**Hand-over after the customer visit: talking bag charm**

The customer sells character goods to schoolchildren and young adults. They want a pocket companion robot that hangs from a bag or a bunch of keys, shows an animated face, listens and talks back. The styling is agreed: a round white head with two ears, a small body with two short arms, and pink trim. They plan 100,000 a year.

What they need:

- Without its strap, at most 95 mm high, 75 mm wide and 50 mm deep. Complete, at most 85 g.
- A face picture at least 30 mm wide and 18 mm high.
- Themed bodies are sold separately. A child must be able to change one by hand. It must always end up facing forward, and the robot must know which theme it wears.
- The strap must take a 90 N tug, also when somebody is holding on to the body.
- An arm must stay on when its tip is pulled outward with 70 N.
- The owner's control must survive a 50 N push, and must not be pressed by flat things in a packed bag.
- It will be dropped from 1 m onto hard floors and hang outside in light rain.
- It must start after six months in its box.
- It charges from ordinary USB-C cables, with plug bodies up to 12.35 by 6.5 mm.
- It must keep its wireless link to a phone in the same room.
- The owner changes the strap without opening the robot. A repair shop must be able to replace the battery.

The maker is a plastics moulder with an electronics assembly line. They want moulds that open straight, without side slides wherever that can be avoided. The closing line works by hand and must not have to solder wires.

**Design reasoning**

## What the bag, the child and the floor ask for

Three forces set the structure: 90 N through the strap, 70 N at an arm's tip and 50 N on the control. For falls I assume 1,000 g, so a 7.7 g cell pulls at its seat with 0.0077 × 9,810 = 76 N.

The picture sets the head's size. A lit area of 33.8 × 21.1 mm needs a display 37.7 mm wide with its borders. With walls and a domed window, that leads to a head 48.4 mm wide and 39 mm deep.

## Nearly everything electric goes in the head

| Question | Chosen | Alternative | Why it loses |
|---|---|---|---|
| Expression | Screen and voice | A nodding servo about 8 mm thick | Only 3 mm is free between the mated plugs and the cell; in the body, every theme would need a drive |
| Cell | In the head | In the body | Every theme would carry 7.7 g of cell, and the neck 0.5 A peaks |
| Neck | Two-lug bayonet | Pull-off snap | A snap that a child opens at 30 N also opens in a 90 N tug |
| Strap anchor | Bridge in the rear shell | Eye on the top trim | It would compete with button and microphone for 22 × 14 mm, and load 1 mm tabs |
| Closing the head | Four screws | Weld | The cell could not be replaced |

From front to back lie the window, display, foam, carrier, main board, cell, tray and speaker. The body is a hollow shell 41.2 mm across. Standing on each other, the two reach 83.4 mm.

## A neck that turns lightly and pulls hard

The head's acetal spigot, 14 mm in diameter, runs in a polycarbonate socket with 0.15 mm of radial play. Its lugs are 5 and 4 mm wide, so the body goes on only one way round. A turn of 60° locks it. At the end of each track a ramp, drawn 0.04 mm tight, pulls the head's flat underside onto the collar, to keep it from rocking. Mouldings vary by more than that and acetal creeps, so the ramps must be trimmed to samples.

Held at the body, a 90 N tug loads two lands that touch the lugs over 2.2 × 1.65 mm: 90 / 7.3 = 12 MPa.

Two sprung fingers in the socket give the click. Each is 7 mm long, 4.1 mm high and 1.8 mm thick at its root. At about 8 N the root sees 8 × 7 × 6 / (4.1 × 1.8²) = 25 MPa. With 33° flanks and friction, they need 2 × 8 N × 7 mm × about 1 = 0.11 N m. The ramps add an estimated 0.06 N m. That is about 5 N at an arm's tip, 34 mm out, which suits a child's hand.

Three sprung pins reach down through the spigot to a small coding board in the body, whose two resistors name the theme. No wire crosses the neck.

## The strap's pull stays out of the trim

A thin nylon loop passes round a bridge between two holes in the rear shell and is hitched through its own bight, with the head shut. The bridge is 2 mm wide. It is about 2.6 mm deep at its upper end and 4.5 mm at its lower: 90 / (2 × 7.1) = 6 MPa in shear.

From there the pull runs through a ferrule with an eye, a steel gate ring and the strap's braided core. The gate opens 5.2 mm, which lets the 5 mm strap in. The ferrule is moulded over the loop's knotted ends, so the loop is of nylon 66, which bears that melt. Nylon 6 does not.

## Arms that cannot turn or pull out

Each arm has a rectangular peg, 8 × 5 mm, with a flange trapped in the body's seam. The tip lies 11.1 mm below the peg's middle: 70 × 11.1 = 777 N mm, over 5 × 8² / 6 = 53 mm³, gives 15 MPa. Crush ribs and adhesive take up the play. One pair of mouldings, turned round, serves both sides.

## A button that a book cannot press

The cap's top lies about 0.2 mm below the rim of its bore. It works a 3 N switch after 0.25 mm. At 0.45 mm its flange lands on the crown board, which lies on four shell ribs. At 50 N the board presses on them with about 50 / (4 × 1.1 × 2.6) = 4 MPa; bending brings them to an estimated 25 MPa at the wall. The switch is spared.

The button works an on/off controller that cuts the whole 3.3 V side. Off, the cell gives 7 µA. Shipped at 30 %, it holds 90 mAh: 90 / 0.007 = 12,900 h, or 17 months before self-discharge.

## Materials and processes at 100,000 a year

| Pieces | Material | Process | What it asks of the shape |
|---|---|---|---|
| Head and body shells, arms, ears, neck socket | White PC | Injection moulding | Shell walls 1.8 mm, ribs drafted 1° |
| Crown, button cap, collar | Pink PC | Injection moulding | Gates hidden under the head or inside it |
| Window; ear insets; cell tray | PC, smoked, grey or black | Injection moulding | Polished cavity for the window |
| Carrier | PC-ABS | Injection moulding | Flat parting face |
| Neck spigot | Acetal | Injection moulding | Windows over the lugs avoid slides |
| Ferrule | PA6-GF30 | Insert moulding | Melt at 270 °C at most |
| Strap sleeve, anchor plug, microphone boot | Silicone | Compression moulding | Parting clear of sealing faces |
| Gaskets and cell block; speaker mesh | Foam; polyester | Die cutting | Flat outlines |
| Four boards | FR4 | Etched, machine-placed | Keyed outlines or unequal studs |

Bought: the display, a 300 mAh pouch cell with protection, a 20 mm speaker with its lead soldered on, adhesive strips for the cell, switch, USB-C socket, lead and flex connectors, sprung contacts, gate ring, cords, crimp and screws.

## Leads long enough to plug in

Crown, neck, speaker and cell each have a lead to the main board. All are 35 mm or longer, so they are plugged in with crown and spigot held aside and the back swung open. The display's flex goes round the carrier's edge and is latched on the bench.

## Closing it, and opening it again

1. Weld the arms. Stake the coding board under the socket. Lay arms and socket in the rear half of the body, weld on the front and bond the collar.
2. Bond the window. Put display, carrier and main board into the front shell as one unit and drive two screws.
3. Plug in the leads and slide crown and spigot into their jaws.
4. Close the back, which already holds speaker, tray, cell and ears, with four screws.
5. Twist the head on and hitch the strap set.

For a new cell, a repairer undoes the four screws, unplugs the lead and draws out the two adhesive strips under the cell by their tabs, without prying. The new cell gets new strips.

## Check against the brief

- **Size:** met; 83.4 mm high, about 68 mm wide, 41.2 mm deep.
- **Mass, 85 g:** specified at 68 g. A sum over the pieces comes to about 74 g; to be weighed.
- **Picture:** met at its widest and highest, 33.8 × 21.1 mm. The window's oval trims the corners, mostly the lower ones, and the flat display lies 8.5 mm behind the middle of the dome. The supplier must confirm a panel of this outline.
- **Body change and theme:** met by the unequal lugs and the coding board; the turning effort is to be tested.
- **Strap, 90 N:** to be tested, also with the body held; for that, bending of the spigot's 1.6 mm plate, which the lug windows cut through, is still to be worked out. In the strap set the ferrule's eye is the weakest link, at an estimated 73 MPa. It is meant for a snag, not for a lasting weight.
- **Arm, 70 N:** the peg is strong enough, at 15 MPa in bending plus 70 / 40 = 2 MPa in tension, where PC yields at about 60 MPa; its seat in the body is to be pull-tested.
- **Control:** 50 N met, with an estimated 25 MPa in the ribs against the same 60 MPa. Flat things cannot press it; a soft or pointed one can. The skin against rain may lift the cap or shorten its stroke, so both are to be checked again with it.
- **Fall from 1 m:** to be tested.
- **Light rain:** missed. The anchor is plugged, but neck, button, USB socket and the seams of crown and head have no seal, the microphone's port has no membrane, and the speaker's grille has only a mesh. The sunken cap gathers rain right above the switch, so before release a thin silicone skin must close the gap under it. The skin will stiffen the press, and its room above the board has to be worked out: the cap's flange has only its stroke of 0.45 mm there, and the cap clears the switch's corners by about 0.4 mm. The model doesn't have this skin yet. The port also needs a membrane that lets sound through, and the crown's seam a seal; neither is drawn. Neck, USB socket, head seam and grille are still to be tested in rain.
- **Six months in the box:** 17 months by calculation, before self-discharge; that and the leakage currents are to be tested.
- **USB-C:** met; the recess is 13 × 7.2 mm.
- **Wireless link:** to be tested. The antenna, not modelled so far, gets 5 mm to display and cell, where 15 mm of clear space is advised. If the range falls short, it must be retuned or moved.
- **Strap change:** met; the gate's 5.2 mm opening lets the 5 mm strap out with the head shut.
- **Battery change:** four screws and a plug give access. A pouch bent or pierced by prying it off a foam pad can catch fire, so the cell lies on two stretch-release adhesive strips, whose tabs stand 3.5 mm out above it. The 76 N of a fall spreads over about 175 mm² of them, at 0.43 MPa. Whether they hold that, and draw out past the strap's anchor without tearing or harming the cell, is to be tested.
- **Straight moulds, no soldering on the line:** met. The speaker is bought with its lead already soldered on, because bare terminals would need an iron on the line. The spigot's windows and the anchor's straight holes avoid slides, and all leads plug into the main board.

Two limits remain. The strap's large loop is about 140 mm round, which suits a bag handle or a few fingers but not an adult's wrist. At a steady 0.5 A the cell would last 0.6 h, so the average draw must be measured.

design.py (build123d, millimetres) builds the pieces and their assembly, and ends with product, the parts list, where each made piece names the folder of its shop programs. Its other words: bodies: what moves as one, the first standing still; joins: how the copies of a body hold; joints: a tree, each at 0 in the pose drawn; after: joints that move first; holds_by: the pair that keeps a setting, or hand, or load; stops: copies that meet at the end of a range; followers: pushed along until they touch; cables: drawn only; order: each copy with the way it comes from, and how far; show: about six seconds of the product at work; stands: false if it is held, hung or bolted down; comes_out: pulls right out; slack: loose by nature, but captive; along: threaded on before the wire is fixed; in_place: wound, tied or threaded where it sits; limbs: a latch, tab or flap that bends as part of its piece; yearly: how many are made in a year; spec: the ratings, loads, sizes and flows of such a product; turn: leaves its place by turning; drives: what moves each axis. Part 1 of 3:

FILE: design.py
"""Eiliko pocket companion robot: a talking head on a twist-off body, with its wrist strap."""

from functools import cache
from math import atan2, cos, degrees, hypot, radians, sin, tan

from build123d import *


FRONT, REAR = -1, 1  # the two ways along y from the seam
UP = (Align.CENTER, Align.CENTER, Align.MIN)
DOWN = (Align.CENTER, Align.CENTER, Align.MAX)

# Mouldings
WALL = 1.8
RIB, KEY_RIB = 1.1, 1.4  # plain ribs, and those that take the neck's torque
RIB_ROOT = 1.25  # ribs and bosses end this far under the skin
JAW = 1.9  # of a rib, beside the flange that it holds
DRAFT = 1  # degrees, on ribs and bosses
SKIN_DRAFT = 0.02  # share by which a domed skin leans in over its depth
GAP = 0.1  # round what nests, is trapped or is bonded
RUN = 0.15  # round what slides or turns
SNUG = 0.05  # where a spring or the melt takes up the play
LEAD_IN, FLARE = 0.3, 0.5  # on pins and rims, and in the mouths of jaws
CRUSH = 0.04  # by which crush ribs and ramps are drawn into what they grip
LIP_H, LIP_OUT, LIP_IN = 1.2, 1.1, 2.1  # tongue in the seam: height, and its faces under the skin
HEAD_LIP_ROOT, BODY_LIP_ROOT = 7, 6
RIDGE_H, RIDGE_W, RIDGE_TIP = 0.35, 0.4, 0.04  # energy director of the ultrasonic welds, as moulded
BEAD_W = RIDGE_H * (RIDGE_W + RIDGE_TIP) / 2 / GAP  # welded, it has spread to fill the gap that is left for it

# Head, about its centre. An oval is: half width, level of the widest line, up, down, fullness above, fullness below
HEAD_Z = 60
HEAD_OVAL = (24.2, -0.5, 23.3, 21.2, 2.2, 2.6)
HEAD_POLE = 1.2  # level at which face and back stand out furthest
HEAD_DEPTH = {FRONT: (18.5, 3.1), REAR: (20.5, 2.8)}  # depth and fullness
WINDOW_OVAL = (18.4, -0.3, 17.7, 14.9, 2.3, 2.5)
WINDOW_SEAT, BEZEL_T = -12.2, 1.2
BEZEL_Y = WINDOW_SEAT + BEZEL_T

# Thread-forming screws and their bosses
SCREW_D, SCREW_L, SCREW_HEAD_D, SCREW_HEAD_H = 1.7, 6, 3.2, 1.4  # for the shells
PILOT_D, PILOT_END, PILOT_L, CLEAR_D, BOSS_D = 1.4, 1.2, 8, 1.9, 3.8
SMALL_D, SMALL_L, SMALL_HEAD_D, SMALL_HEAD_H = 1.4, 4, 2.7, 1.15  # for the boards
SMALL_PILOT_D, SMALL_PILOT_L, SMALL_CLEAR_D, SMALL_BOSS_D = 1.1, 4.5, 1.6, 3.4
CASE_SCREW_X, CASE_SCREW_ZS = 12.6, (14.2, -15.3)  # above and below the display
WELL_D, WELL_OUT, WELL_FLOOR = 3.6, 5.7, 2  # screw wells in the back
CASE_SCREWS = [(x, z) for z in CASE_SCREW_ZS for x in (CASE_SCREW_X, -CASE_SCREW_X)]

# Ears
EAR_X, EAR_Z, EAR_TILT = 22.9, -3.4, 3
EAR_OVAL = (5.4, 0, 8.2, 8.2, 2.1, 2.1)
EAR_RIM, EAR_ROUND, EAR_LIP = 1.3, 0.5, 0.7
EAR_DEPTH, EAR_FULL = 6.3, 2.3
EAR_POCKET_X, EAR_FLANGE_X, EAR_FLANGE_T = -1.2, -2.4, 1.3
EAR_FLANGE_W, EAR_FLANGE_H, EAR_FLANGE_R, EAR_RIB_PITCH, EAR_JAW = 15, 7.5, 2.5, 9, 2.4
INSET_T, INSET_SET_BACK = 1.05, 0.3

# Crown, button and microphone
CROWN_W, CROWN_TOP, CROWN_R, CROWN_ROUND = 22, 23.4, 36, 0.6
CROWN_D, CROWN_UNDER, CROWN_RIM = 14, 19.7, 1.1
CROWN_TAB_W, CROWN_TAB_Y, CROWN_RIB_X, CROWN_RIB_Y = 15, 8, 6.6, 4.4
BEARER_X, BEARER_Y, BEARER_H = 3.2, 2.7, 3.7  # ribs that carry the crown's board right under the button
CROWN_BOARD_T, CROWN_KEY_D = 1.0, 2  # a lug in the crown lets the board in one way round only
CROWN_FOOT = CROWN_UNDER - CROWN_BOARD_T
CAP_D, CAP_BORE, CAP_FLANGE_D, CAP_FLANGE_T = 8, 5.8, 9.4, 1.0
CAP_SUNK, CAP_PLAY = 0.45, 0.2  # it lies below the crown, out of a bag's way, with room over its flange
SWITCH_L, SWITCH_W, SWITCH_BODY_H, SWITCH_H, SWITCH_STEM_D = 4.2, 2.8, 1.4, 1.9, 1.6  # KMR2 tactile switch
SWITCH_TRAVEL, OVERTRAVEL = 0.25, 0.2  # its rubber stem gives the rest, until the cap's flange lands on the board
CAP_STROKE = SWITCH_TRAVEL + OVERTRAVEL
MIC_X, MIC_PORT_D = 7.6, 1.0
BOOT_D, BOOT_BORE, BOOT_H, BOOT_SEAT, BOOT_SEAT_D = 2.8, 1.3, 1.9, 1.5, 3.4

# Display and its carrier, about the middle of the lit area
VIEW_W, VIEW_H, VIEW_R, VIEW_Z = 33.8, 21.1, 4, -1.4  # lit area of a 1.57 inch LCD; eyes and mouth take 33 by 21
BORDER, FLEX_BORDER, DISPLAY_T = 1.0, 2.9, 1.5  # its dark border is wider at the flex's end
DISPLAY_W, DISPLAY_H, DISPLAY_R = VIEW_W + BORDER + FLEX_BORDER, VIEW_H + 2 * BORDER, VIEW_R + BORDER
VIEW_MARGIN, LAND_H, WINDOW_LEDGE = 0.3, 1.0, 1.0  # the border is bonded on a land behind the bezel
GUIDE_LUG_X, GUIDE_LUG_Z, GUIDE_LUG_W, GUIDE_LUG_LEAN = 7.5, 5.5, 2, 10  # lugs that centre the lit area
FLEX_W, FLEX_T, FLEX_REACH, FLEX_R = 6.5, 0.3, 0.9, 0.8
GASKET_WEB, GASKET_T, GASKET_ROOM = 3.05, 1.5, 1.0  # foam, free and as fitted
CUSHION_T, CUSHION_ROOM = 1.0, 0.7  # the display's gasket, which presses it onto its land
DISPLAY_Y = BEZEL_Y + LAND_H
CARRIER_Y = DISPLAY_Y + DISPLAY_T + CUSHION_ROOM
CARRIER_W, CARRIER_T = VIEW_W + 2 * BORDER, 1.0
POST_D, POST_Z, FORK_D, FORK_END, LEDGE_W = 3.1, 13.4, 5.6, 14.6, 8  # the board's posts, the forks round them, and their ledges
PEG_D, PEG_X, PEG_Z = 1.8, 14.2, 9.4  # steady the board

# Boards. A socket's place is (x, y) on its board
MAIN_Y, MAIN_T, MAIN_H, MAIN_R = -5.2, 1.0, 23, 2
MAIN_LEFT, MAIN_RIGHT = -17.5, 15.6  # the antenna stands out over the right edge, 5 or more from display and cell
MAIN_EDGE, MAIN_TOP_W, MAIN_TAB_W, MAIN_TAB_R = 2, 18, 8, 1.5
MAIN_SOCKETS = {"Speaker": (-6.6, 8.4), "Crown": (-5.4, 2.8), "Neck": (-6, -2.8), "Cell": (-6.6, -8.4)}
LEADS = {  # each lead's wires from left to right
    "Speaker": {"SPK_P": "red", "SPK_N": "black"},
    "Cell": {"VBAT": "red", "NTC": "white", "GND": "black"},
    "Neck": {"ID2": "white", "VBUS": "red", "GND": "black", "ID1": "yellow"},
    "Crown": {"TOUCH": "white", "KEY": "yellow", "GND": "black", "MIC_CLK": "green", "+3V3": "red", "MIC_DATA": "blue"},
}
WAYS = {name: len(wires) for name, wires in LEADS.items()}
CROWN_SOCKET, NECK_SOCKET, FLEX_SOCKET_X = (-2, 0), (0, 0.4), -14.3  # the flex has a straight way in for its stiffener of 4
SH_PITCH, SH_W, SH_H, SH_MATED, SH_WALL, SH_GRIP = 1.0, 2.9, 4.25, 6.3, 0.5, 0.04  # JST SH top-entry sockets and plugs
FLEX_SOCKET_L, FLEX_SOCKET_W, FLEX_SOCKET_H, FLEX_ENTRY = 11.4, 4.4, 2.0, 2.6  # 12-way 0.5 mm flex socket
NECK_BOARD_T, NECK_BOARD_W, NECK_BOARD_R = 0.8, 18.6, 1
NECK_BOARD_FRONT, NECK_BOARD_STEP, NECK_BOARD_NOSE = -2.8, 7, 11.6
NECK_SCREWS = [(7.1, 3.5), (-7.1, 3.5)]
USB_W, USB_H, USB_L, USB_MOUTH_W, USB_MOUTH_H = 8.94, 3.26, 6.8, 8.34, 2.56  # USB Type-C receptacle
USB_DEEP, USB_TONGUE_W, USB_TONGUE_L, USB_TONGUE_T = 6.2, 6.7, 5.2, 0.7  # USB Type-C
USB_Y, USB_OVERHANG, USB_PLAY = 14.4, 1.2, 0.15
USB_PLUG_W, USB_PLUG_H, USB_PLUG_R, USB_WALL, USB_SIDE = 13, 7.2, 1, 1.1, 1.2  # room for a USB Type-C plug's body of 12.35 by 6.5
CODE_W, CODE_T, CODE_Z, CODE_STUD_Y, CODE_EDGE = 10, 0.8, -7.2, 10.8, 2.4  # coding board
PIN_D, PIN_PITCH, PIN_TIP_D, PIN_TIP_L, PIN_FOOT_D, PIN_FOOT_H = 1.5, 3, 0.9, 1.2, 2.0, 0.5  # sprung contacts
HOUSING_L, HOUSING_W, HOUSING_H, HOUSING_R = 9, 2.6, 11.8, 0.8  # their housing, whose nose is guided in the spigot's floor
HOUSING_FOOT_L, HOUSING_FOOT_W, HOUSING_FOOT_H, DOWEL_D, DOWEL_X = 12, 3.6, 1.2, 0.9, 5.1
WIRE_D = 0.5  # AWG 30, thin-walled
# Points along each lead in the standing robot, its way there, and the step from wire to wire.
# Each makes a spare loop and is 35 long or more, so that it is plugged in with crown and spigot held aside and the back swung open
LEAD_ROUTES = {
    "Speaker": [((0, 10.6, 72.6), (0.5, -0.7, 0.6), (0.7, 0, 0)), ((7.9, 3.4, 72.4), (0.9, -0.4, -0.3), (0.1, 0.7, 0)), ((17.3, 3.4, 66.6), (0.4, 0, -0.9), (0.1, 0.7, 0)),
                ((14.1, 3.3, 60.6), (-1, 0, 0.2), (0.2, 0.7, -0.1)), ((11.7, 4, 65.9), (-0.3, 0.3, 0.9), (0.3, 0.7, 0.3)), ((8.4, 4.5, 67.6), (-1, -0.3, -0.2), (0.7, -0.2, 0.6))],
    "Cell": [((18.7, 5.6, 56.5), (0.3, -1, 0.1), (-0.1, 0, -0.7)), ((17.3, 0, 60), (-0.2, -0.3, 0.9), (0, -0.7, 0)), ((14, -0.4, 65.4), (-1, 0.1, 0), (0, -0.5, -0.5)),
             ((11.3, 0, 58.9), (0.2, 0.1, -1), (0, -0.7, 0)), ((12.4, 3.6, 51.9), (-0.3, 0.7, -0.6), (0.6, -0.3, -0.2)), ((8.8, 5, 49.8), (-0.9, -0.4, 0), (0.6, -0.3, -0.4))],
    "Neck": [((-2.6, 0.7, 55.2), (-0.9, 0.2, 0.4), (0.2, -0.6, 0.2)), ((-8, 0.9, 55.3), (-0.9, 0, -0.4), (0.2, -0.5, -0.4)), ((-11, 1.5, 52), (0.1, 0.4, -0.9), (0.8, -0.3, 0)),
             ((-6.4, 3.3, 49.8), (1, 0.1, 0.1), (0, -0.7, -0.1)), ((1, 3.9, 50.6), (1, 0.1, 0.2), (0.3, -0.2, -0.6)), ((5.3, 4.6, 53.6), (0.3, -0.1, 0.9), (0.8, 0, 0.1))],
    "Crown": [((-4.7, 0.3, 68.8), (-0.9, 0.4, -0.2), (0.6, -0.8, -0.1)), ((-9.7, 1.3, 70.2), (-0.9, 0.2, -0.3), (0.5, -0.8, -0.1)), ((-11.3, 1.9, 68), (0, 0.2, -1), (0.5, -0.8, -0.1)),
              ((-7.8, 2.1, 65.2), (1, 0, 0), (0.2, -0.7, 0)), ((-0.4, 2.7, 66.8), (1, 0.1, -0.1), (0.3, -0.7, -0.4)), ((4.3, 4.6, 63.6), (0.5, -0.1, -0.9), (0.9, 0, 0))],
}

# Cell and speaker
CELL_L, CELL_W, CELL_T, CELL_ROUND, CELL_END_ROUND = 31.5, 20, 6, 1.8, 0.7  # 602030 pouch cell
CELL_BOARD_L, CELL_BOARD_W, CELL_BOARD_T = 4.5, 18.5, 3.6  # its protection
CELL_Z, CELL_PLAY, FENCE_OPEN = 0.8, 0.4, 19
CELL_SEAT, FENCE_Y = 11.6, 7.5
STRIP_T, STRIP_W, STRIP_L, STRIP_TAB, STRIP_X = 0.5, 6.4, 18, 4.5, 5.8  # two stretch-release strips, beside the speaker's lead; their tabs pass the fence's opening
TRAY_T, TRAY_R, TRAY_SLOT = 1.1, 3, 5  # the cell's floor, over the speaker's cup
CUP_Y = CELL_SEAT + TRAY_T
BLOCK_L, BLOCK_W, BLOCK_T, BLOCK_X, BLOCK_R = 13.5, 8, 7.5, 7, 2  # foam between cell and radio module, squeezed by 0.6; the cell may swell into it
SPEAKER_Z, SPEAKER_SEAT, LEAD_NOTCH = 2.5, 17.2, 3
SPEAKER_D, SPEAKER_H, SPEAKER_RIM, SPEAKER_RIM_H, SPEAKER_SHEET = 20, 4, 1.6, 1.0, 0.5
SPEAKER_TRAY, SPEAKER_FLOOR, SPEAKER_CUP, SPEAKER_VENT, SPEAKER_VENTS = 2.4, 14.6, 10, 1.6, 6
CONE_T, CONE_SURROUND, CONE_DEEP, COIL_D, DUST_CAP_H = 0.25, 2.2, 1.8, 7.2, 0.9
TERMINAL_R, TERMINAL_L, TERMINAL_H = 6.15, 3.8, 0.6
MESH_T = 0.2
GRILLE_D, GRILLE_PITCH = 1.5, 3.2
SPEAKER_Y = SPEAKER_SEAT - MESH_T - GASKET_ROOM

# Bayonet neck, about the top of the collar
NECK_Z = 39
NECK_TWIST, NECK_LIFT = 60, 8
SPIGOT_D, SPIGOT_WALL, SPIGOT_END, SPIGOT_DRAFT = 14, 1.5, -6.2, 0.6
SPIGOT_PLATE_W, SPIGOT_PLATE_D, SPIGOT_PLATE_R, SPIGOT_PLATE_Z, SPIGOT_PLATE_T = 18, 17, 3, 2.5, 1.6
SPIGOT_STEP = 0.4  # in the plate's front, where it passes under the main board's tab
NECK_BOARD_Z, NECK_RIB_X, NECK_RIB_Y, NECK_JAW = 6, 6, 6.2, 1.5
LUGS, LUG_R, LUG_T = [(74, 5), (254, 4)], 8.8, 2  # bearing and width: unequal, so the bib ends up in front
SOCKET_D, SOCKET_TOP, SOCKET_T, SOCKET_FOOT, SOCKET_SKIRT = 24.2, -1.9, 2.1, -6.4, 2
SOCKET_TAB_W, SOCKET_TAB_Y, SOCKET_TAB_T, SOCKET_RIB_X, SOCKET_RIB_Y = 13.6, 12.4, 1.8, 6, 10.4
GUSSET_Y, GUSSET_H = 8.6, 8  # the socket's foot stands on four gussets of the body
SOCKET_KEY_X, SOCKET_KEY_Y = 3.2, 11.1  # a key in the body's back lets the socket in one way round only
RAMP_LAND, RAMP_L = 2.5, 1.5  # the end of each track draws the head down onto the collar
FINGER_L, FINGER_T, FINGER_ROOT_T, FINGER_TIP, FINGER_SLOT, FINGER_BEND = 7, 1.1, 1.8, 1.0, 1.0, 3  # tapered detent springs, 8 N each
FINGER_RELIEF = 0.4  # between them and the collar's glue face
NOSE_DEEP, NOSE_LAND, NOSE_ANGLE = 0.3, 0.3, 33  # both teeth climb out together, at a light twist of the hand
STUD_D, STUD_BOSS_RIM, STAKE_RIM, STAKE_H = 1.5, 0.5, 0.55, 0.6
CODE_STUDS = [(CODE_STUD_Y, STUD_D), (-CODE_STUD_Y, 2)]  # place and size: unequal, so the coding board fits one way round
COLLAR_STUD_R, COLLAR_STUD_AT, COLLAR_STUD_L = 9.9, 110, 1.8
USB_Z = NECK_Z - HEAD_Z + NECK_BOARD_Z + NECK_BOARD_T + USB_H / 2

# Body, collar and arms
BODY_OVAL = (20.6, 22, 17.8, 22, 2.6, 2.2)
COLLAR_D, BIB_W, BIB_END, BIB_ROUND, BIB_BLEND = 24.4, 10.2, 25.5, 7.5, 1.2
BIB_T, BIB_FLOOR, BIB_NECK, COLLAR_SEAT = 1.1, 1.2, 14, -3.3
BODY_WELD, ARM_WELD = 1.5, 1.1  # the welds' lines, under the skin
COLLAR_FLAT = 12.05  # at the back, for the gate
ARM_X, ARM_Z = 26, 24
ARM_OUTLINE = [(-7.4, 12.8), (-2.5, 11.6), (2, 8.4), (5.5, 3.6), (7.6, -1.7), (7.9, -6.4), (6, -10.6), (2, -12.6),
               (-2.4, -12.2), (-6, -9.6), (-7.8, -5), (-9, 0), (-10.6, 4.8), (-11.8, 8.6), (-10.8, 11.8)]
ARM_DEPTH, ARM_FULL, ARM_WALL = 6.5, 2.3, 1.5
ARM_PINS, ARM_PIN_D, ARM_PIN_L, ARM_BOSS_D, ARM_HOLE_L = [(-1.5, 6), (1.2, -6.5)], 1.8, 1.8, 3.8, 4.3
PEG_W, PEG_H, SHOULDER_Z, SHOULDER_X, SHOULDER_T, SHOULDER_LAP = 8, 2.5, 24.5, 17.2, 1.8, 1.2  # keyed peg and its flange
CRUSH_D, CRUSH_XS = 0.8, (17.9, 19.7)  # ribs round the peg take up its play

# Strap set. A place is: point, bearing from +x, rise, roll
ANCHOR_X, ANCHOR_Z, ANCHOR_Y = 2.1, 17.8, 11.2  # the cord's way round its bridge
MOUTH_W, MOUTH_H, MOUTH_Y = 2.2, 2.4, 17.5  # the holes on both sides of the bridge
BROW_Y, BROW_R = 13, 1.2  # their roofs end in a round brow, over which the cord turns up
GUIDE_Y, GUIDE_TURN_Y, GUIDE_R, BRIDGE_Y, BRIDGE_W, BRIDGE_H = 8.7, 13, 3.2, 12.4, 2.6, 2
PLUG_L, PLUG_RIM, PLUG_T = 1.2, 0.8, 0.6  # shuts the window under the bridge against rain
LOOP_D, KNOT_D, KNOT_Z = 0.8, 2.4, 7
LANE = (LOOP_D + GAP) / 2
# The thin cord's two strands from the ferrule to their bight, with z from the bridge
HITCH_UPPER = [(4.6, 13.8, 7), (2.5, 16.2, 2.6), (ANCHOR_X, 16.2, 0.65), (ANCHOR_X, 14.8, LANE), (ANCHOR_X, 12.6, LANE), (0, ANCHOR_Y, LANE),
               (-ANCHOR_X, 12.6, LANE), (-ANCHOR_X, 15.2, LANE), (-1.1, 16.3, 0.9), (0.8, 15.7, 1.5), (5.2, 15, 1.5)]
HITCH_LOWER = [(3.5, 13.4, 7.3), (2.1, 17.1, 3.1), (ANCHOR_X, 17.2, 0.2), (ANCHOR_X, 15.6, -LANE), (ANCHOR_X, 12.6, -LANE), (0, ANCHOR_Y, -LANE),
               (-ANCHOR_X, 12.6, -LANE), (-ANCHOR_X, 15.8, -LANE), (-1.1, 17.3, -0.7), (0.8, 17.8, -1.5), (5.2, 17.4, -1.4)]
HITCH_BIGHT = (7.2, 16, 0)
FERRULE_AT = ((7, 10.9, 89.6), 22, 51, 18)
FERRULE_D, FERRULE_L, FERRULE_ROUND, FERRULE_NOSE = 5.6, 11, 0.5, 1.8
EYE_D, EYE_R, EYE_Z, EYE_ROOT, EYE_BLEND = 1.9, 3.1, 16.3, 1.4, 0.6
EYE_DEEP = 2.3  # its section is deeper in its own plane, where the ring bends it
RING_AT = ((21, 7, 104.2), 52, 58, 99)
EYE_ON_RING, STRAP_ON_RING = -34, 146  # where they hang, in degrees from the gate
RING_R, RING_D, HEEL_ANGLE = 9.5, 2.9, 17
KNUCKLE_ANGLE, KNUCKLE_END, KNUCKLE_R, KNUCKLE_D, KNUCKLE_W = 36, 56, 7.7, 2.4, 2.2
GATE_PIVOT = Vector(KNUCKLE_R, 0).rotate(Axis.Z, KNUCKLE_ANGLE)
GATE_REACH = 7.9  # from its pivot; the tip is cut on this arc so that it swings clear
GATE_SWING, BLADE_T, PIVOT_D = 100, 0.9, 1.0  # it opens by 5.2
SLEEVE_AT = ((33.5, 5.1, 108.8), 45, -19, -80)
SLEEVE_RIBS, SLEEVE_ROOTS, SLEEVE_PITCH = (7.5, 7.3, 6.9, 6.6, 6.4), (6.7, 6.4, 6.1, 5.9), 4.6
SLEEVE_MOUTHS = (5.6, 5.3)  # the end ribs roll right round into them
SLEEVE_L = SLEEVE_PITCH * len(SLEEVE_RIBS)
STRAP_D, STRAND_X = 5, 2.55
CORE_D, CRIMP_L = 3, 14  # the strap's braided core, whose bared ends are crimped together in the sleeve
SMALL_LOOP = [(31.5, -2.4, 106.4), (27.7, -8.7, 104.9), (21.5, -7, 102.7), (21.4, 0.8, 104.3), (26.3, 3.7, 107.1)]
WRIST_LOOP = [(51.1, 26.9, 93.6), (53.2, 28.5, 78.1), (54, 27.2, 62.8), (55.9, 25.8, 52.2), (60.5, 24.9, 45), (67.6, 23.1, 41.6),
              (72.1, 21.8, 44.7), (74.2, 21.4, 52.9), (72.3, 21.5, 62.1), (66, 21.9, 75.9), (55.7, 22, 94.7)]


def facing(y, way):
    """The plane at y whose normal points the given way; its y axis is up."""
    return Plane((0, y, 0), x_dir=(-way, 0, 0), z_dir=(0, way, 0))


def aim(point, bearing, rise, roll):
    """A place whose z axis has that bearing and rise."""
    return Location(point) * Rot(Z=bearing) * Rot(Y=90 - rise) * Rot(Z=roll)


def oval(half, level, up, down, full_up, full_down, inset=0, count=32):
    """Points round a full oval, clockwise from its top."""
    points = []
    for k in range(count):
        across, high = sin(radians(360 * k / count)), cos(radians(360 * k / count))
        reach, full = (up, full_up) if high > 0 else (down, full_down)
        r = (abs(across / (half - inset)) ** full + abs(high / (reach - inset)) ** full) ** (-1 / full)
        points.append((r * across, level + r * high))
    return points


def inside(points, inset):
    """The points of a clockwise outline, moved inward."""
    moved = []
    for (x0, z0), (x, z), (x1, z1) in zip(points[-1:] + points, points, points[1:] + points[:1]):
        run = hypot(x1 - x0, z1 - z0)
        moved.append((x + inset * (z1 - z0) / run, z - inset * (x1 - x0) / run))
    return moved


def outline(points):
    with BuildSketch() as face:
        with BuildLine():
            Spline(points, periodic=True)
        make_face()
    return face.sketch


def dome(points, pole, depth, full, way, start=0):
    """An outline lofted along y, shrinking toward its pole: 2 is an ellipse in section, 3 is fuller."""
    with BuildPart() as body:
        for angle in range(0, 85, 7):
            c, s = cos(radians(angle)), sin(radians(angle))
            r = (c**full + s**full) ** (-1 / full)
            size = r * c * (1 - SKIN_DRAFT * r * s)
            with BuildSketch(Plane.XZ.offset(-way * (start + depth * r * s))):
                add(outline([(x * size, pole + (z - pole) * size) for x, z in points]))
        loft()
    return body.part


def tongue(shape, root):
    """The band that stands up from a front shell's rim; its root runs out in the wall."""
    with BuildPart() as band:
        with BuildSketch(facing(LIP_H, FRONT)):
            add(outline(oval(*shape, LIP_OUT)))
        extrude(amount=LIP_H + root)
        for depth in (0, LIP_H + root):
            with BuildSketch(facing(LIP_H - depth, FRONT)):
                add(outline(oval(*shape, LIP_IN + depth * tan(radians(DRAFT)))))
        loft(mode=Mode.SUBTRACT)
    return band.part


def rebate(shape):
    """The step in a rear shell's rim that takes the tongue, with a lead-in."""
    with BuildPart() as step:
        for y, inset in ((0, LIP_OUT - GAP - LEAD_IN), (FLARE, LIP_OUT - GAP), (LIP_H + GAP, LIP_OUT - GAP)):
            with BuildSketch(facing(y, REAR)):
                add(outline(oval(*shape, inset)))
        loft(ruled=True)
        with BuildSketch(facing(0, REAR)):
            add(outline(oval(*shape, LIP_IN + GAP)))
        extrude(amount=LIP_H + GAP, mode=Mode.SUBTRACT)
    return step.part


def weld_line(plan, inset, y, welded):
    """The energy director on a land at y, or the bead that it melts to. plan gives the seam's face at a depth under the skin."""
    widths, high = ((BEAD_W, BEAD_W), GAP) if welded else ((RIDGE_W, RIDGE_TIP), RIDGE_H)
    with BuildPart() as line:
        for side, mode in ((-1, Mode.ADD), (1, Mode.SUBTRACT)):
            for level, width in zip((y, y + high), widths):
                with BuildSketch(facing(level, FRONT)):
                    add(plan(inset + side * width / 2))
            loft(mode=mode)
    return line.part


def flare(y, way, floor, height=0):
    """The lead-in at the mouth of jaws that begin at y and grip from floor to floor + height."""
    with BuildPart() as mouth:
        with BuildSketch(Plane.YZ):
            with BuildLine():
                Polyline((way * (y + FLARE), floor), (way * (y - FLARE), floor - 2 * FLARE), (way * (y - FLARE), floor + height + 2 * FLARE),
                         (way * (y + FLARE), floor + height + GAP), close=True)
            make_face()
        extrude(amount=SPIGOT_PLATE_W / 2, both=True)
    return mouth.part


def rib_pair(x, y, way, z, thick, high, align):
    """Two ribs at +-x that run from y out to the wall and beyond."""
    with BuildPart() as ribs:
        with BuildSketch(facing(way * y, way)):
            with Locations((x, z), (-x, z)):
                Rectangle(thick, high, align=(Align.CENTER, align))
        extrude(amount=BODY_OVAL[0], taper=-DRAFT)
    return ribs.part


# ---------------------------------------------------------------- head


@cache
def head_dome(way, inset=0):
    depth, full = HEAD_DEPTH[way]
    return dome(oval(*HEAD_OVAL, inset), HEAD_POLE, depth - inset, full, way)


def ear_place(side):
    return Pos(side * EAR_X, 0, EAR_Z) * Rot(Y=90 - side * (90 - EAR_TILT))


def ear_dome(inset, front):
    """The ear's shape at a depth under its skin, from a front face back."""
    points = oval(*EAR_OVAL, inset, 20)
    with BuildPart() as shape:
        with BuildSketch(Plane.XZ.offset(-front)):
            add(outline(points))
        extrude(amount=EAR_LIP - front, dir=(0, REAR, 0))
        if inset == 0:
            fillet(shape.edges().group_by(Axis.Y)[0], EAR_ROUND)
        add(dome(points, 0, EAR_DEPTH - inset, EAR_FULL, REAR, EAR_LIP))
    return shape.part


def ear_back(x):
    """A plane across the ear, square to the face but for its draft."""
    return Plane((x, 0, 0), z_dir=(cos(radians(DRAFT)), -sin(radians(DRAFT)), 0))


@cache
def ear_outside(play=0):
    with BuildPart() as ear:
        add(ear_dome(-play, 0))
        split(bisect_by=ear_back(EAR_FLANGE_X - LEAD_IN - play), keep=Keep.TOP)
        with BuildPart() as flange:
            with BuildSketch(facing(0, REAR)):
                with Locations((EAR_FLANGE_T / 2 - EAR_FLANGE_X, 0)):
                    Rectangle(EAR_FLANGE_T + 2 * play, EAR_FLANGE_W + 2 * play)
            extrude(amount=EAR_FLANGE_H + play, taper=DRAFT)
            fillet(flange.edges().group_by(Axis.Y)[-1].filter_by(Axis.X), EAR_FLANGE_R)
    return ear.part


def make_ear():
    with BuildPart() as ear:
        add(ear_outside())
        with BuildPart(mode=Mode.SUBTRACT):
            add(ear_dome(EAR_RIM, 0))
            split(bisect_by=ear_back(EAR_POCKET_X), keep=Keep.TOP)
    return ear.part


def make_ear_inset():
    with BuildPart() as inset:
        add(ear_dome(EAR_RIM + GAP, INSET_SET_BACK))
        add(ear_dome(EAR_RIM + GAP + INSET_T, 0), mode=Mode.SUBTRACT)
        split(bisect_by=ear_back(EAR_POCKET_X + GAP), keep=Keep.TOP)
    return inset.part


def head_shell(way):
    """What both halves of the head share: the wall, and the ribs that grip crown and spigot."""
    plate = NECK_Z - HEAD_Z + SPIGOT_PLATE_Z
    with BuildPart() as ribs:
        add(rib_pair(CROWN_RIB_X, CROWN_RIB_Y, way, CROWN_FOOT - JAW, RIB, CROWN_D, Align.MIN))
        add(rib_pair(NECK_RIB_X, NECK_RIB_Y, way, plate + SPIGOT_PLATE_T + NECK_JAW, KEY_RIB, CROWN_D, Align.MAX))
        add(head_dome(way, WALL / 2), mode=Mode.INTERSECT)
        add(flare(CROWN_RIB_Y, way, CROWN_FOOT - GAP), mode=Mode.SUBTRACT)
        add(flare(NECK_RIB_Y, way, plate, SPIGOT_PLATE_T), mode=Mode.SUBTRACT)
    with BuildPart() as shell:
        add(head_dome(way))
        add(neck_flat(), mode=Mode.SUBTRACT)
        add(head_dome(way, WALL), mode=Mode.SUBTRACT)
        add(ribs.part)
    return shell.part


def bearers(way):
    """The ribs on which the crown's board lies: they take a push on the button into the shell."""
    with BuildPart() as ribs:
        add(rib_pair(BEARER_X, BEARER_Y, way, CROWN_FOOT - BEARER_H, RIB, CROWN_D, Align.MIN))
        add(head_dome(way, RIB_ROOT - GAP), mode=Mode.INTERSECT)
        split(bisect_by=Plane.XY.offset(CROWN_FOOT), keep=Keep.BOTTOM)
        add(flare(BEARER_Y, way, CROWN_FOOT), mode=Mode.SUBTRACT)
    return ribs.part


@cache
def head_openings():
    """The seats of crown and spigot in the seam. The spigot's plate lies on its jaws and between them without play."""
    with BuildPart() as openings:
        with BuildSketch(Plane.XY.offset(CROWN_FOOT - GAP)):
            SlotOverall(CROWN_W + 2 * GAP, CROWN_D + 2 * GAP)
        extrude(amount=CROWN_D)
        with Locations((0, 0, CROWN_FOOT - GAP)):
            Box(CROWN_TAB_W + 2 * GAP, 2 * (CROWN_TAB_Y + GAP), CROWN_BOARD_T + 2 * GAP, align=UP)
        with BuildSketch(Plane.XY.offset(NECK_Z - HEAD_Z + SPIGOT_PLATE_Z)):
            RectangleRounded(SPIGOT_PLATE_W + 2 * GAP, SPIGOT_PLATE_D, SPIGOT_PLATE_R)
        extrude(amount=SPIGOT_PLATE_T + GAP)
        with Locations((0, 0, NECK_Z - HEAD_Z - GAP)):
            Cylinder(SPIGOT_D / 2 + 2 * GAP, SPIGOT_PLATE_Z + 2 * GAP, align=UP)
    return openings.part


def neck_flat():
    """What is taken off under the chin, so that the head bears on the collar."""
    with BuildPart() as flat:
        with BuildSketch(Plane.YZ):
            seat, lean = NECK_Z - HEAD_Z, COLLAR_D * tan(radians(DRAFT))
            Polygon((0, seat), (-COLLAR_D, seat + lean), (-COLLAR_D, seat - WALL), (COLLAR_D, seat - WALL), (COLLAR_D, seat + lean), align=None)
        extrude(amount=COLLAR_D, both=True)
    return flat.part


def webbed_bosses(diameter, web, way):
    """The four screw bosses from the seam, each tied to the wall by a web."""
    with BuildPart() as bosses:
        with BuildSketch(facing(0, way)):
            for x, z in CASE_SCREWS:
                with Locations(Location((x, z), degrees(atan2(z, x)))):
                    Circle(diameter / 2)
                    Rectangle(2 * diameter, web, align=(Align.MIN, Align.CENTER))
        extrude(amount=HEAD_DEPTH[way][0], taper=-DRAFT)
    return bosses.part


def display_plan(grow=0):
    """The display's outline from behind, about the middle of its lit area."""
    with BuildSketch() as plan:
        with Locations(((BORDER - FLEX_BORDER) / 2, 0)):
            RectangleRounded(DISPLAY_W + 2 * grow, DISPLAY_H + 2 * grow, DISPLAY_R + grow)
    return plan.sketch


def lit_area(grow):
    with BuildSketch() as plan:
        RectangleRounded(VIEW_W + 2 * grow, VIEW_H + 2 * grow, VIEW_R + grow)
    return plan.sketch


def at_view(y, way=REAR):
    """The plane at y, about the middle of the lit area."""
    return facing(y, way).shift_origin((0, y, VIEW_Z))


def make_head_front():
    depth = HEAD_DEPTH[FRONT][0]
    with BuildPart() as lugs:
        with BuildSketch(at_view(BEZEL_Y)):
            with GridLocations(2 * GUIDE_LUG_X, 0, 2, 1):
                Rectangle(GUIDE_LUG_W, 2 * DISPLAY_H)
            with GridLocations(0, 2 * GUIDE_LUG_Z, 1, 2):
                Rectangle(2 * DISPLAY_W, GUIDE_LUG_W)
            add(display_plan(GAP + KEY_RIB), mode=Mode.INTERSECT)
            add(lit_area(BORDER), mode=Mode.SUBTRACT)
        extrude(amount=LAND_H + DISPLAY_T)
        with BuildSketch(at_view(DISPLAY_Y)):
            add(display_plan(SNUG))
        extrude(amount=DISPLAY_T, taper=-GUIDE_LUG_LEAN, mode=Mode.SUBTRACT)
    with BuildPart() as fittings:
        with Locations(facing(BEZEL_Y, FRONT)):
            Box(3 * depth, 3 * depth, depth, align=UP)  # the bezel behind the window
        with BuildSketch(at_view(BEZEL_Y)):  # the display's land
            add(lit_area(VIEW_MARGIN + RIB))
            add(lit_area(VIEW_MARGIN), mode=Mode.SUBTRACT)
        extrude(amount=LAND_H)
        add(lugs.part)
        add(webbed_bosses(BOSS_D, RIB, FRONT))
        with BuildSketch(at_view(MAIN_Y, FRONT)):  # posts for the main board
            with GridLocations(0, 2 * POST_Z, 1, 2):
                Circle(POST_D / 2)
        extrude(amount=MAIN_Y - WINDOW_SEAT, taper=-DRAFT)
        with BuildSketch(at_view(CARRIER_Y, FRONT)):  # ledges for the carrier
            with GridLocations(0, 2 * POST_Z, 1, 2):
                Rectangle(LEDGE_W, RIB)
        extrude(amount=CARRIER_Y - WINDOW_SEAT, taper=-DRAFT)
        add(head_dome(FRONT, RIB_ROOT), mode=Mode.INTERSECT)
    with BuildPart() as shell:
        add(head_shell(FRONT))
        with BuildSketch(at_view(DISPLAY_Y)):  # the wall gives way to one corner of the display
            add(display_plan(GAP))
        extrude(amount=-DISPLAY_Y, taper=-DRAFT, mode=Mode.SUBTRACT)
        add(fittings.part)
        with BuildSketch(at_view(DISPLAY_Y)):
            add(display_plan(SNUG / 2))
        extrude(amount=-DISPLAY_Y, taper=-DRAFT, mode=Mode.SUBTRACT)
        add(tongue(HEAD_OVAL, HEAD_LIP_ROOT))
        with Locations(*[ear_place(side) for side in (1, -1)]):  # the tongue stops at the ears
            Box(2 * EAR_OVAL[0], 2 * LIP_H, 2 * (EAR_OVAL[2] + LEAD_IN), align=(Align.CENTER, Align.MIN, Align.CENTER), mode=Mode.SUBTRACT)
        add(head_openings(), mode=Mode.SUBTRACT)
        add(bearers(FRONT))
        with BuildSketch(facing(WINDOW_SEAT, FRONT)):
            add(outline(oval(*WINDOW_OVAL, -GAP)))
        extrude(amount=depth + WINDOW_SEAT, taper=-DRAFT, mode=Mode.SUBTRACT)
        with BuildSketch(facing(BEZEL_Y, FRONT)):  # the opening shows all the lit area that lies behind the window
            with Locations((0, VIEW_Z)):
                add(lit_area(VIEW_MARGIN))
            add(outline(oval(*WINDOW_OVAL, WINDOW_LEDGE)), mode=Mode.INTERSECT)
        extrude(amount=BEZEL_T, mode=Mode.SUBTRACT)
        with Locations(facing(0, FRONT)):  # the pilots go on past the screws, to core the bosses
            with Locations(*CASE_SCREWS):
                Cone(PILOT_D / 2, PILOT_END / 2, PILOT_L, align=UP, mode=Mode.SUBTRACT)
                Cone(CLEAR_D / 2, PILOT_END / 2, LEAD_IN, align=UP, mode=Mode.SUBTRACT)
        with Locations(at_view(MAIN_Y)):
            with GridLocations(0, 2 * POST_Z, 1, 2):
                CounterSinkHole(SMALL_PILOT_D / 2, SMALL_CLEAR_D / 2, SMALL_PILOT_L, 90)
    return shell.part


def cord_holes():
    """Both holes of the anchor. Their floors curve toward each other and lead the cord out again, with the head shut."""
    with BuildPart() as holes:
        with BuildSketch(facing(MOUTH_Y, FRONT) * Pos(0, ANCHOR_Z + MOUTH_H / 2)):
            with GridLocations(2 * ANCHOR_X, 0, 2, 1):
                Rectangle(MOUTH_W, 2 * MOUTH_H)
        extrude(amount=MOUTH_Y - GUIDE_Y, taper=DRAFT)
        with BuildSketch(Plane.XY.offset(ANCHOR_Z) * Pos(0, GUIDE_TURN_Y)):
            SlotCenterPoint((0, MOUTH_Y), (0, 0), 2 * GUIDE_R)
        extrude(amount=2 * MOUTH_H, both=True, mode=Mode.INTERSECT)
        with BuildSketch(Plane.YZ * Pos(MOUTH_Y, ANCHOR_Z + MOUTH_H / 2) * Rot(Z=DRAFT)):  # the roofs, with their brow
            with Locations((BROW_Y - MOUTH_Y, 0)):
                RectangleRounded(BROW_Y, 2 * MOUTH_H, BROW_R, align=(Align.MAX, Align.MIN))
        extrude(amount=2 * GUIDE_R, both=True, mode=Mode.SUBTRACT)
    return holes.part


def make_head_rear():
    depth = HEAD_DEPTH[REAR][0]
    pocket_l, pocket_w, seat_r = CELL_L + 2 * CELL_PLAY, CELL_W + 2 * CELL_PLAY, SPEAKER_D / 2 + 2 * GAP
    with BuildPart() as fittings:
        add(webbed_bosses(WELL_OUT, WELL_OUT - RIB, REAR))
        with BuildSketch(facing(FENCE_Y, REAR) * Pos(0, CELL_Z)):  # a fence round the cell, which also shields it from the USB socket
            RectangleRounded(pocket_l + 2 * RIB, pocket_w + 2 * RIB, RIB + CELL_PLAY)
            RectangleRounded(pocket_l, pocket_w, CELL_PLAY, mode=Mode.SUBTRACT)
            Rectangle(FENCE_OPEN, pocket_w, align=(Align.CENTER, Align.MIN), mode=Mode.SUBTRACT)
            with Locations(*[(x, -pocket_w / 2) for x in (CASE_SCREW_X, -CASE_SCREW_X)]):  # tied to the lower bosses
                Rectangle(WELL_OUT - RIB, WELL_OUT - RIB, align=(Align.CENTER, Align.MAX))
            with Locations((-pocket_l / 2, EAR_Z - CELL_Z)):  # way for the cell's lead
                Rectangle(4 * RIB, LEAD_NOTCH + RIB, mode=Mode.SUBTRACT)
        extrude(amount=depth - FENCE_Y, taper=-DRAFT)
        with BuildSketch(facing(CUP_Y, REAR)):  # the speaker's cup, with two ribs: they carry the cell's tray
            with Locations((0, SPEAKER_Z)):
                Circle(seat_r + RIB)
                Rectangle(pocket_l + RIB, RIB)
        extrude(amount=depth - CUP_Y, taper=-DRAFT)
        with BuildSketch(facing(USB_Y - USB_WALL + GAP, REAR)):
            with Locations((0, USB_Z)):
                RectangleRounded(USB_PLUG_W + 2 * USB_SIDE, USB_PLUG_H + 2 * USB_SIDE, USB_PLUG_R + USB_SIDE)
        extrude(amount=depth - USB_Y + USB_WALL, taper=-DRAFT)
        with BuildSketch(facing(GUIDE_Y, REAR) * Pos(0, ANCHOR_Z - MOUTH_H / 2 - RIB)):  # the cord's anchor
            Rectangle(2 * (GUIDE_R + RIB), CROWN_D, align=(Align.CENTER, Align.MIN))
        extrude(amount=depth - GUIDE_Y, taper=-DRAFT)
        for side in (1, -1):  # ribs that grip the ears' flanges
            with BuildSketch(Plane.XZ.offset(-LIP_H - LEAD_IN)):
                with Locations(Location((side * EAR_X, EAR_Z), 90 - side * (90 + EAR_TILT))):
                    with Locations(*[(EAR_FLANGE_X - EAR_FLANGE_T - EAR_JAW, z) for z in (EAR_RIB_PITCH / 2, -EAR_RIB_PITCH / 2)]):
                        Rectangle(EAR_FLANGE_H, RIB, align=(Align.MIN, Align.CENTER))
            extrude(amount=depth, dir=(0, REAR, 0), taper=-DRAFT)
        add(head_dome(REAR, RIB_ROOT), mode=Mode.INTERSECT)
    with BuildPart() as shell:
        add(head_shell(REAR))
        add(fittings.part)
        add(rebate(HEAD_OVAL), mode=Mode.SUBTRACT)
        add(head_openings(), mode=Mode.SUBTRACT)
        add(bearers(REAR))
        with Locations(*[ear_place(side) for side in (1, -1)]):
            add(ear_outside(GAP), mode=Mode.SUBTRACT)
        with BuildSketch(facing(SPEAKER_SEAT, FRONT)):
            with Locations((0, SPEAKER_Z)):
                Circle(seat_r - GAP)
        extrude(amount=SPEAKER_SEAT - CUP_Y, taper=-DRAFT, mode=Mode.SUBTRACT)
        with BuildPart(mode=Mode.SUBTRACT):  # room for the cone's stroke
            with Locations(facing(SPEAKER_SEAT, REAR) * Pos(0, SPEAKER_Z)):
                Cone(SPEAKER_D / 2 - SPEAKER_RIM, SPEAKER_D / 2 - SPEAKER_RIM - 2 * GAP, depth - SPEAKER_SEAT, align=UP)
            add(head_dome(REAR, WALL - GAP), mode=Mode.INTERSECT)
        with BuildSketch(facing(SPEAKER_SEAT, REAR) * Pos(0, SPEAKER_Z)):
            Circle(GRILLE_D / 2)
            for ring in (1, 2):
                with PolarLocations(ring * GRILLE_PITCH, 6 * ring):
                    Circle(GRILLE_D / 2)
        extrude(amount=depth, mode=Mode.SUBTRACT)
        with BuildSketch(facing(USB_Y + GAP, REAR) * Pos(0, USB_Z)):
            RectangleRounded(USB_PLUG_W, USB_PLUG_H, USB_PLUG_R)
        extrude(amount=depth - USB_Y, taper=-DRAFT, mode=Mode.SUBTRACT)
        with BuildSketch(facing(USB_Y + GAP, FRONT) * Pos(0, USB_Z)):
            SlotOverall(USB_W + 2 * USB_PLAY, USB_H + 2 * USB_PLAY)
        extrude(amount=USB_WALL, mode=Mode.SUBTRACT)
        with BuildPart(mode=Mode.SUBTRACT):  # lead-in, up to the cell's fence: the shell centres the socket
            with BuildSketch(facing(USB_Y + GAP - USB_WALL, REAR) * Pos(0, USB_Z)):
                SlotOverall(USB_W + 2 * (USB_PLAY + FLARE), USB_H + 2 * (USB_PLAY + FLARE))
            extrude(amount=FLARE + GAP, taper=45)
            split(bisect_by=Plane.XY.offset(USB_Z + USB_H / 2 + GAP), keep=Keep.BOTTOM)
        with BuildSketch(facing(WELL_FLOOR, REAR)):
            with Locations(*CASE_SCREWS):
                Circle(WELL_D / 2)
        extrude(amount=depth, taper=-DRAFT, mode=Mode.SUBTRACT)
        with Locations(facing(WELL_FLOOR, REAR)):
            with Locations(*CASE_SCREWS):
                Hole(CLEAR_D / 2, WELL_FLOOR)
        add(cord_holes(), mode=Mode.SUBTRACT)
        with BuildSketch(facing(GUIDE_Y, REAR) * Pos(0, ANCHOR_Z)):  # a window from inside joins them under the bridge
            Rectangle(BRIDGE_W, BRIDGE_H)
        extrude(amount=BRIDGE_Y - GUIDE_Y, taper=DRAFT, mode=Mode.SUBTRACT)
    return shell.part


def make_anchor_plug():
    """Its origin is the middle of the face that lies on the anchor's block."""
    with BuildPart() as plug:
        with BuildSketch():
            Rectangle(BRIDGE_W + 2 * GAP, BRIDGE_H + 2 * GAP)
        extrude(amount=PLUG_L)
        chamfer(plug.edges().group_by(Axis.Z)[-1], LEAD_IN)
        with BuildSketch():
            RectangleRounded(BRIDGE_W + 2 * PLUG_RIM, BRIDGE_H + 2 * PLUG_RIM, PLUG_RIM)
        extrude(amount=-PLUG_T)
    return plug.part


def make_cell_tray():
    """The cell's floor, from behind, about the speaker's axis. Its ring enters the cup and holds the speaker on its gasket."""
    with BuildPart() as tray:
        with BuildSketch():
            with Locations((CELL_BOARD_L / 2, CELL_Z - SPEAKER_Z)):
                RectangleRounded(CELL_L - CELL_BOARD_L, CELL_W + CELL_PLAY, TRAY_R)
            Circle(SPEAKER_D / 2 + RIB)
        extrude(amount=TRAY_T)
        with BuildSketch(Plane.XY.offset(TRAY_T)):
            Circle(SPEAKER_D / 2)
            Circle(SPEAKER_D / 2 - RIB, mode=Mode.SUBTRACT)
        extrude(amount=SPEAKER_Y - SPEAKER_RIM_H - SPEAKER_SHEET - CUP_Y)
        chamfer(tray.faces().sort_by(Axis.Z)[-1].outer_wire().edges(), LEAD_IN)
        with BuildSketch():  # room for magnet, terminals and lead
            Circle(SPEAKER_CUP / 2 + LEAD_IN)
            Rectangle(TRAY_SLOT, SPEAKER_D, align=(Align.CENTER, Align.MIN))
        extrude(amount=SPEAKER_H, mode=Mode.SUBTRACT)
    return tray.part


def make_window():
    depth = HEAD_DEPTH[FRONT][0]
    with BuildPart() as window:
        with BuildSketch(facing(WINDOW_SEAT, FRONT)):
            add(outline(oval(*WINDOW_OVAL)))
        extrude(amount=depth, taper=DRAFT)
        add(head_dome(FRONT), mode=Mode.INTERSECT)
        with BuildPart(mode=Mode.SUBTRACT):
            with BuildSketch(facing(WINDOW_SEAT, FRONT)):
                add(outline(oval(*WINDOW_OVAL, WALL)))
            extrude(amount=depth, taper=2 * DRAFT)
            add(head_dome(FRONT, WALL), mode=Mode.INTERSECT)
    return window.part


def crown_sphere():
    with BuildPart() as ball:
        with Locations((0, 0, CROWN_TOP - CROWN_R - CROWN_UNDER)):
            Sphere(CROWN_R, rotation=(90, 90, 0))
    return ball.part


def make_crown():
    """Its origin is the middle of the underside, where the touch electrode lies."""
    high = CROWN_TOP - CROWN_UNDER
    with BuildPart() as crown:
        with BuildSketch(Plane.XY.offset(-CROWN_BOARD_T)):
            SlotOverall(CROWN_W, CROWN_D)
        extrude(amount=2 * high, taper=DRAFT)
        add(crown_sphere(), mode=Mode.INTERSECT)
        fillet(crown.faces().filter_by(GeomType.SPHERE)[0].outer_wire().edges(), CROWN_ROUND)
        with BuildPart() as tabs:
            Box(CROWN_TAB_W, 2 * CROWN_TAB_Y, CROWN_BOARD_T, align=DOWN)
            chamfer(tabs.edges().group_by(Axis.Z)[-1].filter_by(Axis.X), LEAD_IN)
        with BuildSketch():
            SlotOverall(CROWN_W - 2 * CROWN_RIM, CROWN_D - 2 * CROWN_RIM)
            with Locations((0, CROWN_D / 2 - CROWN_RIM)):
                Circle(CROWN_KEY_D / 2, mode=Mode.SUBTRACT)
        extrude(amount=-CROWN_BOARD_T, mode=Mode.SUBTRACT)
        Cylinder(CAP_D / 2 + RUN, high, align=UP, mode=Mode.SUBTRACT)
        Cylinder(CAP_FLANGE_D / 2 + 2 * GAP, CAP_STROKE + CAP_FLANGE_T + CAP_PLAY, align=UP, mode=Mode.SUBTRACT)
        with Locations((MIC_X, 0)):
            Cylinder(BOOT_SEAT_D / 2, BOOT_SEAT, align=UP, mode=Mode.SUBTRACT)
            Cylinder(MIC_PORT_D / 2, high, align=UP, mode=Mode.SUBTRACT)
    return crown.part


def make_button_cap():
    with BuildPart() as cap:
        with Locations((0, 0, CAP_STROKE)):
            Cylinder(CAP_D / 2, CROWN_TOP - CAP_SUNK - CROWN_UNDER - CAP_STROKE, align=UP)
        fillet(cap.edges().group_by(Axis.Z)[-1], LEAD_IN)
        with Locations((0, 0, CAP_STROKE)):
            Cylinder(CAP_FLANGE_D / 2, CAP_FLANGE_T, align=UP)
        Cylinder(CAP_BORE / 2, SWITCH_H, align=UP, mode=Mode.SUBTRACT)
    return cap.part


def make_mic_boot():
    with BuildPart() as boot:
        Cylinder(BOOT_D / 2, BOOT_H, align=UP)
        Hole(BOOT_BORE / 2)
    return boot.part


def make_carrier():
    """Its origin is the middle of the face that the display's gasket lies on; z points to the main board."""
    with BuildPart() as carrier:
        with BuildSketch():
            RectangleRounded(CARRIER_W, DISPLAY_H, DISPLAY_R)
        extrude(amount=CARRIER_T)
        with BuildSketch():
            with GridLocations(0, 2 * POST_Z, 1, 2):
                Circle(FORK_D / 2)
            Rectangle(FORK_D, 2 * FORK_END, mode=Mode.INTERSECT)
            with GridLocations(2 * PEG_X, 2 * PEG_Z, 2, 2):
                Circle(PEG_D / 2)
        extrude(amount=MAIN_Y - CARRIER_Y)
        with GridLocations(0, 2 * POST_Z, 1, 2):
            Hole(POST_D / 2 + RUN)
    return carrier.part

def make_display_gasket():
    with BuildPart() as gasket:
        with BuildSketch():
            RectangleRounded(CARRIER_W, DISPLAY_H, DISPLAY_R)
            RectangleRounded(CARRIER_W - 2 * GASKET_WEB, DISPLAY_H - 2 * GASKET_WEB, DISPLAY_R - GASKET_WEB, mode=Mode.SUBTRACT)
        extrude(amount=CUSHION_T)
    return gasket.part


def make_speaker_gasket():
    with BuildPart() as gasket:
        Cylinder(SPEAKER_D / 2, GASKET_T, align=UP)
        Hole(SPEAKER_D / 2 - GASKET_WEB)
    return gasket.part


def make_speaker_mesh():
    with BuildPart() as mesh:
        Cylinder(SPEAKER_D / 2, MESH_T, align=UP)
    return mesh.part


def make_cell_strip():
    """Its origin is the middle of the stretch under the cell; the tab goes on above it, as wide as the rest."""
    with BuildPart() as strip:
        with Locations((0, -STRIP_L / 2, 0)):
            Box(STRIP_W, STRIP_L + STRIP_TAB, STRIP_T, align=(Align.CENTER, Align.MIN, Align.MIN))
    return strip.part


def make_cell_block():
    with BuildPart() as block:
        with BuildSketch():
            RectangleRounded(BLOCK_L, BLOCK_W, BLOCK_R)
        extrude(amount=BLOCK_T)
    return block.part


# ---------------------------------------------------------------- boards, bare


def make_main_board():
    with BuildPart() as board:
        with BuildSketch() as plan:
            with Locations((MAIN_LEFT, 0)):
                RectangleRounded(MAIN_RIGHT - MAIN_LEFT, MAIN_H, MAIN_R, align=(Align.MIN, Align.CENTER))
            Rectangle(MAIN_TOP_W, POST_Z + MAIN_EDGE, align=(Align.CENTER, Align.MIN))
            Rectangle(MAIN_TAB_W, POST_Z + MAIN_EDGE, align=(Align.CENTER, Align.MAX))
            fillet([v for v in plan.vertices() if abs(v.X) <= MAIN_TOP_W / 2], MAIN_TAB_R)
        extrude(amount=MAIN_T)
        with GridLocations(0, 2 * POST_Z, 1, 2):
            Hole(SMALL_CLEAR_D / 2)
    return board.part


def make_crown_board():
    with BuildPart() as board:
        with BuildSketch():
            SlotOverall(CROWN_W - 2 * (CROWN_RIM + GAP), CROWN_D - 2 * (CROWN_RIM + GAP))
            with Locations((0, CROWN_D / 2 - CROWN_RIM)):
                Circle(CROWN_KEY_D / 2 + GAP, mode=Mode.SUBTRACT)
        extrude(amount=CROWN_BOARD_T)
        with Locations((MIC_X, 0)):
            Hole(MIC_PORT_D / 4)
    return board.part


def make_neck_board():
    with BuildPart() as board:
        with BuildSketch() as plan:
            with Locations((0, NECK_BOARD_FRONT)):
                Rectangle(NECK_BOARD_W, NECK_BOARD_STEP - NECK_BOARD_FRONT, align=(Align.CENTER, Align.MIN))
                Rectangle(NECK_BOARD_NOSE, USB_Y - USB_OVERHANG - NECK_BOARD_FRONT, align=(Align.CENTER, Align.MIN))
            fillet(plan.vertices(), NECK_BOARD_R)
        extrude(amount=NECK_BOARD_T)
        with Locations(*NECK_SCREWS):
            Hole(SMALL_CLEAR_D / 2)
        with GridLocations(2 * DOWEL_X, 0, 2, 1):
            Hole(DOWEL_D / 2 + SNUG)
    return board.part


def make_coding_board():
    with BuildPart() as board:
        with BuildSketch():
            RectangleRounded(CODE_W, 2 * (CODE_STUD_Y + CODE_EDGE), CODE_EDGE)
        extrude(amount=CODE_T)
        for y, stud in CODE_STUDS:
            with Locations((0, y)):
                Hole(stud / 2 + GAP)
    return board.part


# ---------------------------------------------------------------- neck


def nose(grow=0):
    """The detent's tooth, which points from +x at the spigot's axis."""
    tip, root = SPIGOT_D / 2 - NOSE_DEEP - grow, SPIGOT_D / 2 + RUN
    land = NOSE_LAND / 2
    flare = land + (root - tip) / tan(radians(NOSE_ANGLE))
    with BuildSketch() as tooth:
        Polygon((tip, land), (tip, -land), (root, -flare), (root, flare), align=None)
    return tooth.sketch


def lug_plan(play, twist):
    """Both lugs seen from above, turned by twist."""
    with BuildSketch() as plan:
        for bearing, width in LUGS:
            Rectangle(2 * LUG_R, width + 2 * play, rotation=bearing + twist, align=(Align.MIN, Align.CENTER))
        Circle(LUG_R + play, mode=Mode.INTERSECT)
    return plan.sketch


def lug_windows():
    """The room over the lugs, up through the spigot's plate: it spares the mould its slides."""
    floor, core = Plane.XY.offset(SPIGOT_END + LUG_T - LEAD_IN), (SPIGOT_D - GAP) / 2
    with BuildPart() as windows:
        with BuildSketch(floor):
            add(lug_plan(GAP, 0))
        extrude(amount=SPIGOT_D, taper=-DRAFT)
        with Locations(floor):
            Cone(core, core - SPIGOT_D * tan(radians(SPIGOT_DRAFT)), SPIGOT_D, align=UP, mode=Mode.SUBTRACT)
    return windows.part


def make_neck_spigot():
    plate_top, lug_top, lean = SPIGOT_PLATE_Z + SPIGOT_PLATE_T, SPIGOT_END + LUG_T, tan(radians(SPIGOT_DRAFT))
    with BuildPart() as spigot:
        with BuildSketch(Plane.XY.offset(SPIGOT_PLATE_Z)):
            RectangleRounded(SPIGOT_PLATE_W, SPIGOT_PLATE_D, SPIGOT_PLATE_R)
        extrude(amount=SPIGOT_PLATE_T)
        with Locations((0, 0, SPIGOT_END)):
            Cone(SPIGOT_D / 2 - LUG_T * lean, SPIGOT_D / 2 + (plate_top - lug_top) * lean, plate_top - SPIGOT_END, align=UP)
        chamfer(spigot.edges().group_by(Axis.Z)[0], 2 * LEAD_IN)
        add(lug_windows(), mode=Mode.SUBTRACT)
        with BuildPart() as lugs:
            with BuildSketch(Plane.XY.offset(lug_top)):
                add(lug_plan(0, 0))
            extrude(amount=LUG_T, dir=(0, 0, -1), taper=DRAFT)
            chamfer(lugs.edges().filter_by(GeomType.LINE).group_by(Axis.Z)[-1].filter_by(lambda e: e.length > LUG_R / 2), LEAD_IN)
        with BuildSketch(Plane.XY.offset(SPIGOT_END)):  # detent grooves, locked and open
            for twist in (0, -NECK_TWIST):
                with PolarLocations(0, 2, twist):
                    add(nose(SNUG))
        extrude(amount=-SPIGOT_END, mode=Mode.SUBTRACT)
        with BuildSketch(Plane.XY.offset(plate_top)):
            Circle(SPIGOT_D / 2 - SPIGOT_WALL)
        extrude(amount=SPIGOT_END + SPIGOT_WALL - plate_top, taper=DRAFT, mode=Mode.SUBTRACT)
        with BuildSketch(Plane.XY.offset(plate_top)):  # way for the main board's tab
            Rectangle(MAIN_TAB_W, SPIGOT_PLATE_D, align=(Align.CENTER, Align.MAX))
        extrude(amount=-SPIGOT_STEP, mode=Mode.SUBTRACT)
        with Locations(*[(x, y, plate_top) for x, y in NECK_SCREWS]):
            Cylinder(SMALL_BOSS_D / 2, NECK_BOARD_Z - plate_top, align=UP)
        with Locations(*[(x, y, NECK_BOARD_Z) for x, y in NECK_SCREWS]):
            CounterSinkHole(SMALL_PILOT_D / 2, SMALL_CLEAR_D / 2, NECK_BOARD_Z - SPIGOT_PLATE_Z, 90)
        for grow, deep, taper in ((RUN, SPIGOT_WALL, 0), (RUN + LEAD_IN, 2 * LEAD_IN, 35)):  # guide for the contacts' housing, with its lead-in
            with BuildSketch(Plane.XY.offset(SPIGOT_END + SPIGOT_WALL)):
                RectangleRounded(HOUSING_L + 2 * grow, HOUSING_W + 2 * grow, HOUSING_R + grow)
            extrude(amount=-deep, taper=taper, mode=Mode.SUBTRACT)
    return spigot.part


def finger_plan(grow=0):
    """The detent spring on the +x side, thicker toward its root; with grow, the slot round it, which ends at the root."""
    bore = SPIGOT_D / 2 + RUN
    with BuildSketch() as plan:
        Polygon((bore + FINGER_T + grow, -FINGER_TIP - grow), (bore + FINGER_T + grow, FINGER_L), (bore + FINGER_T - FINGER_ROOT_T - grow, FINGER_L),
                (bore - grow, 0), (bore - grow, -FINGER_TIP - grow), align=None)
    return plan.sketch
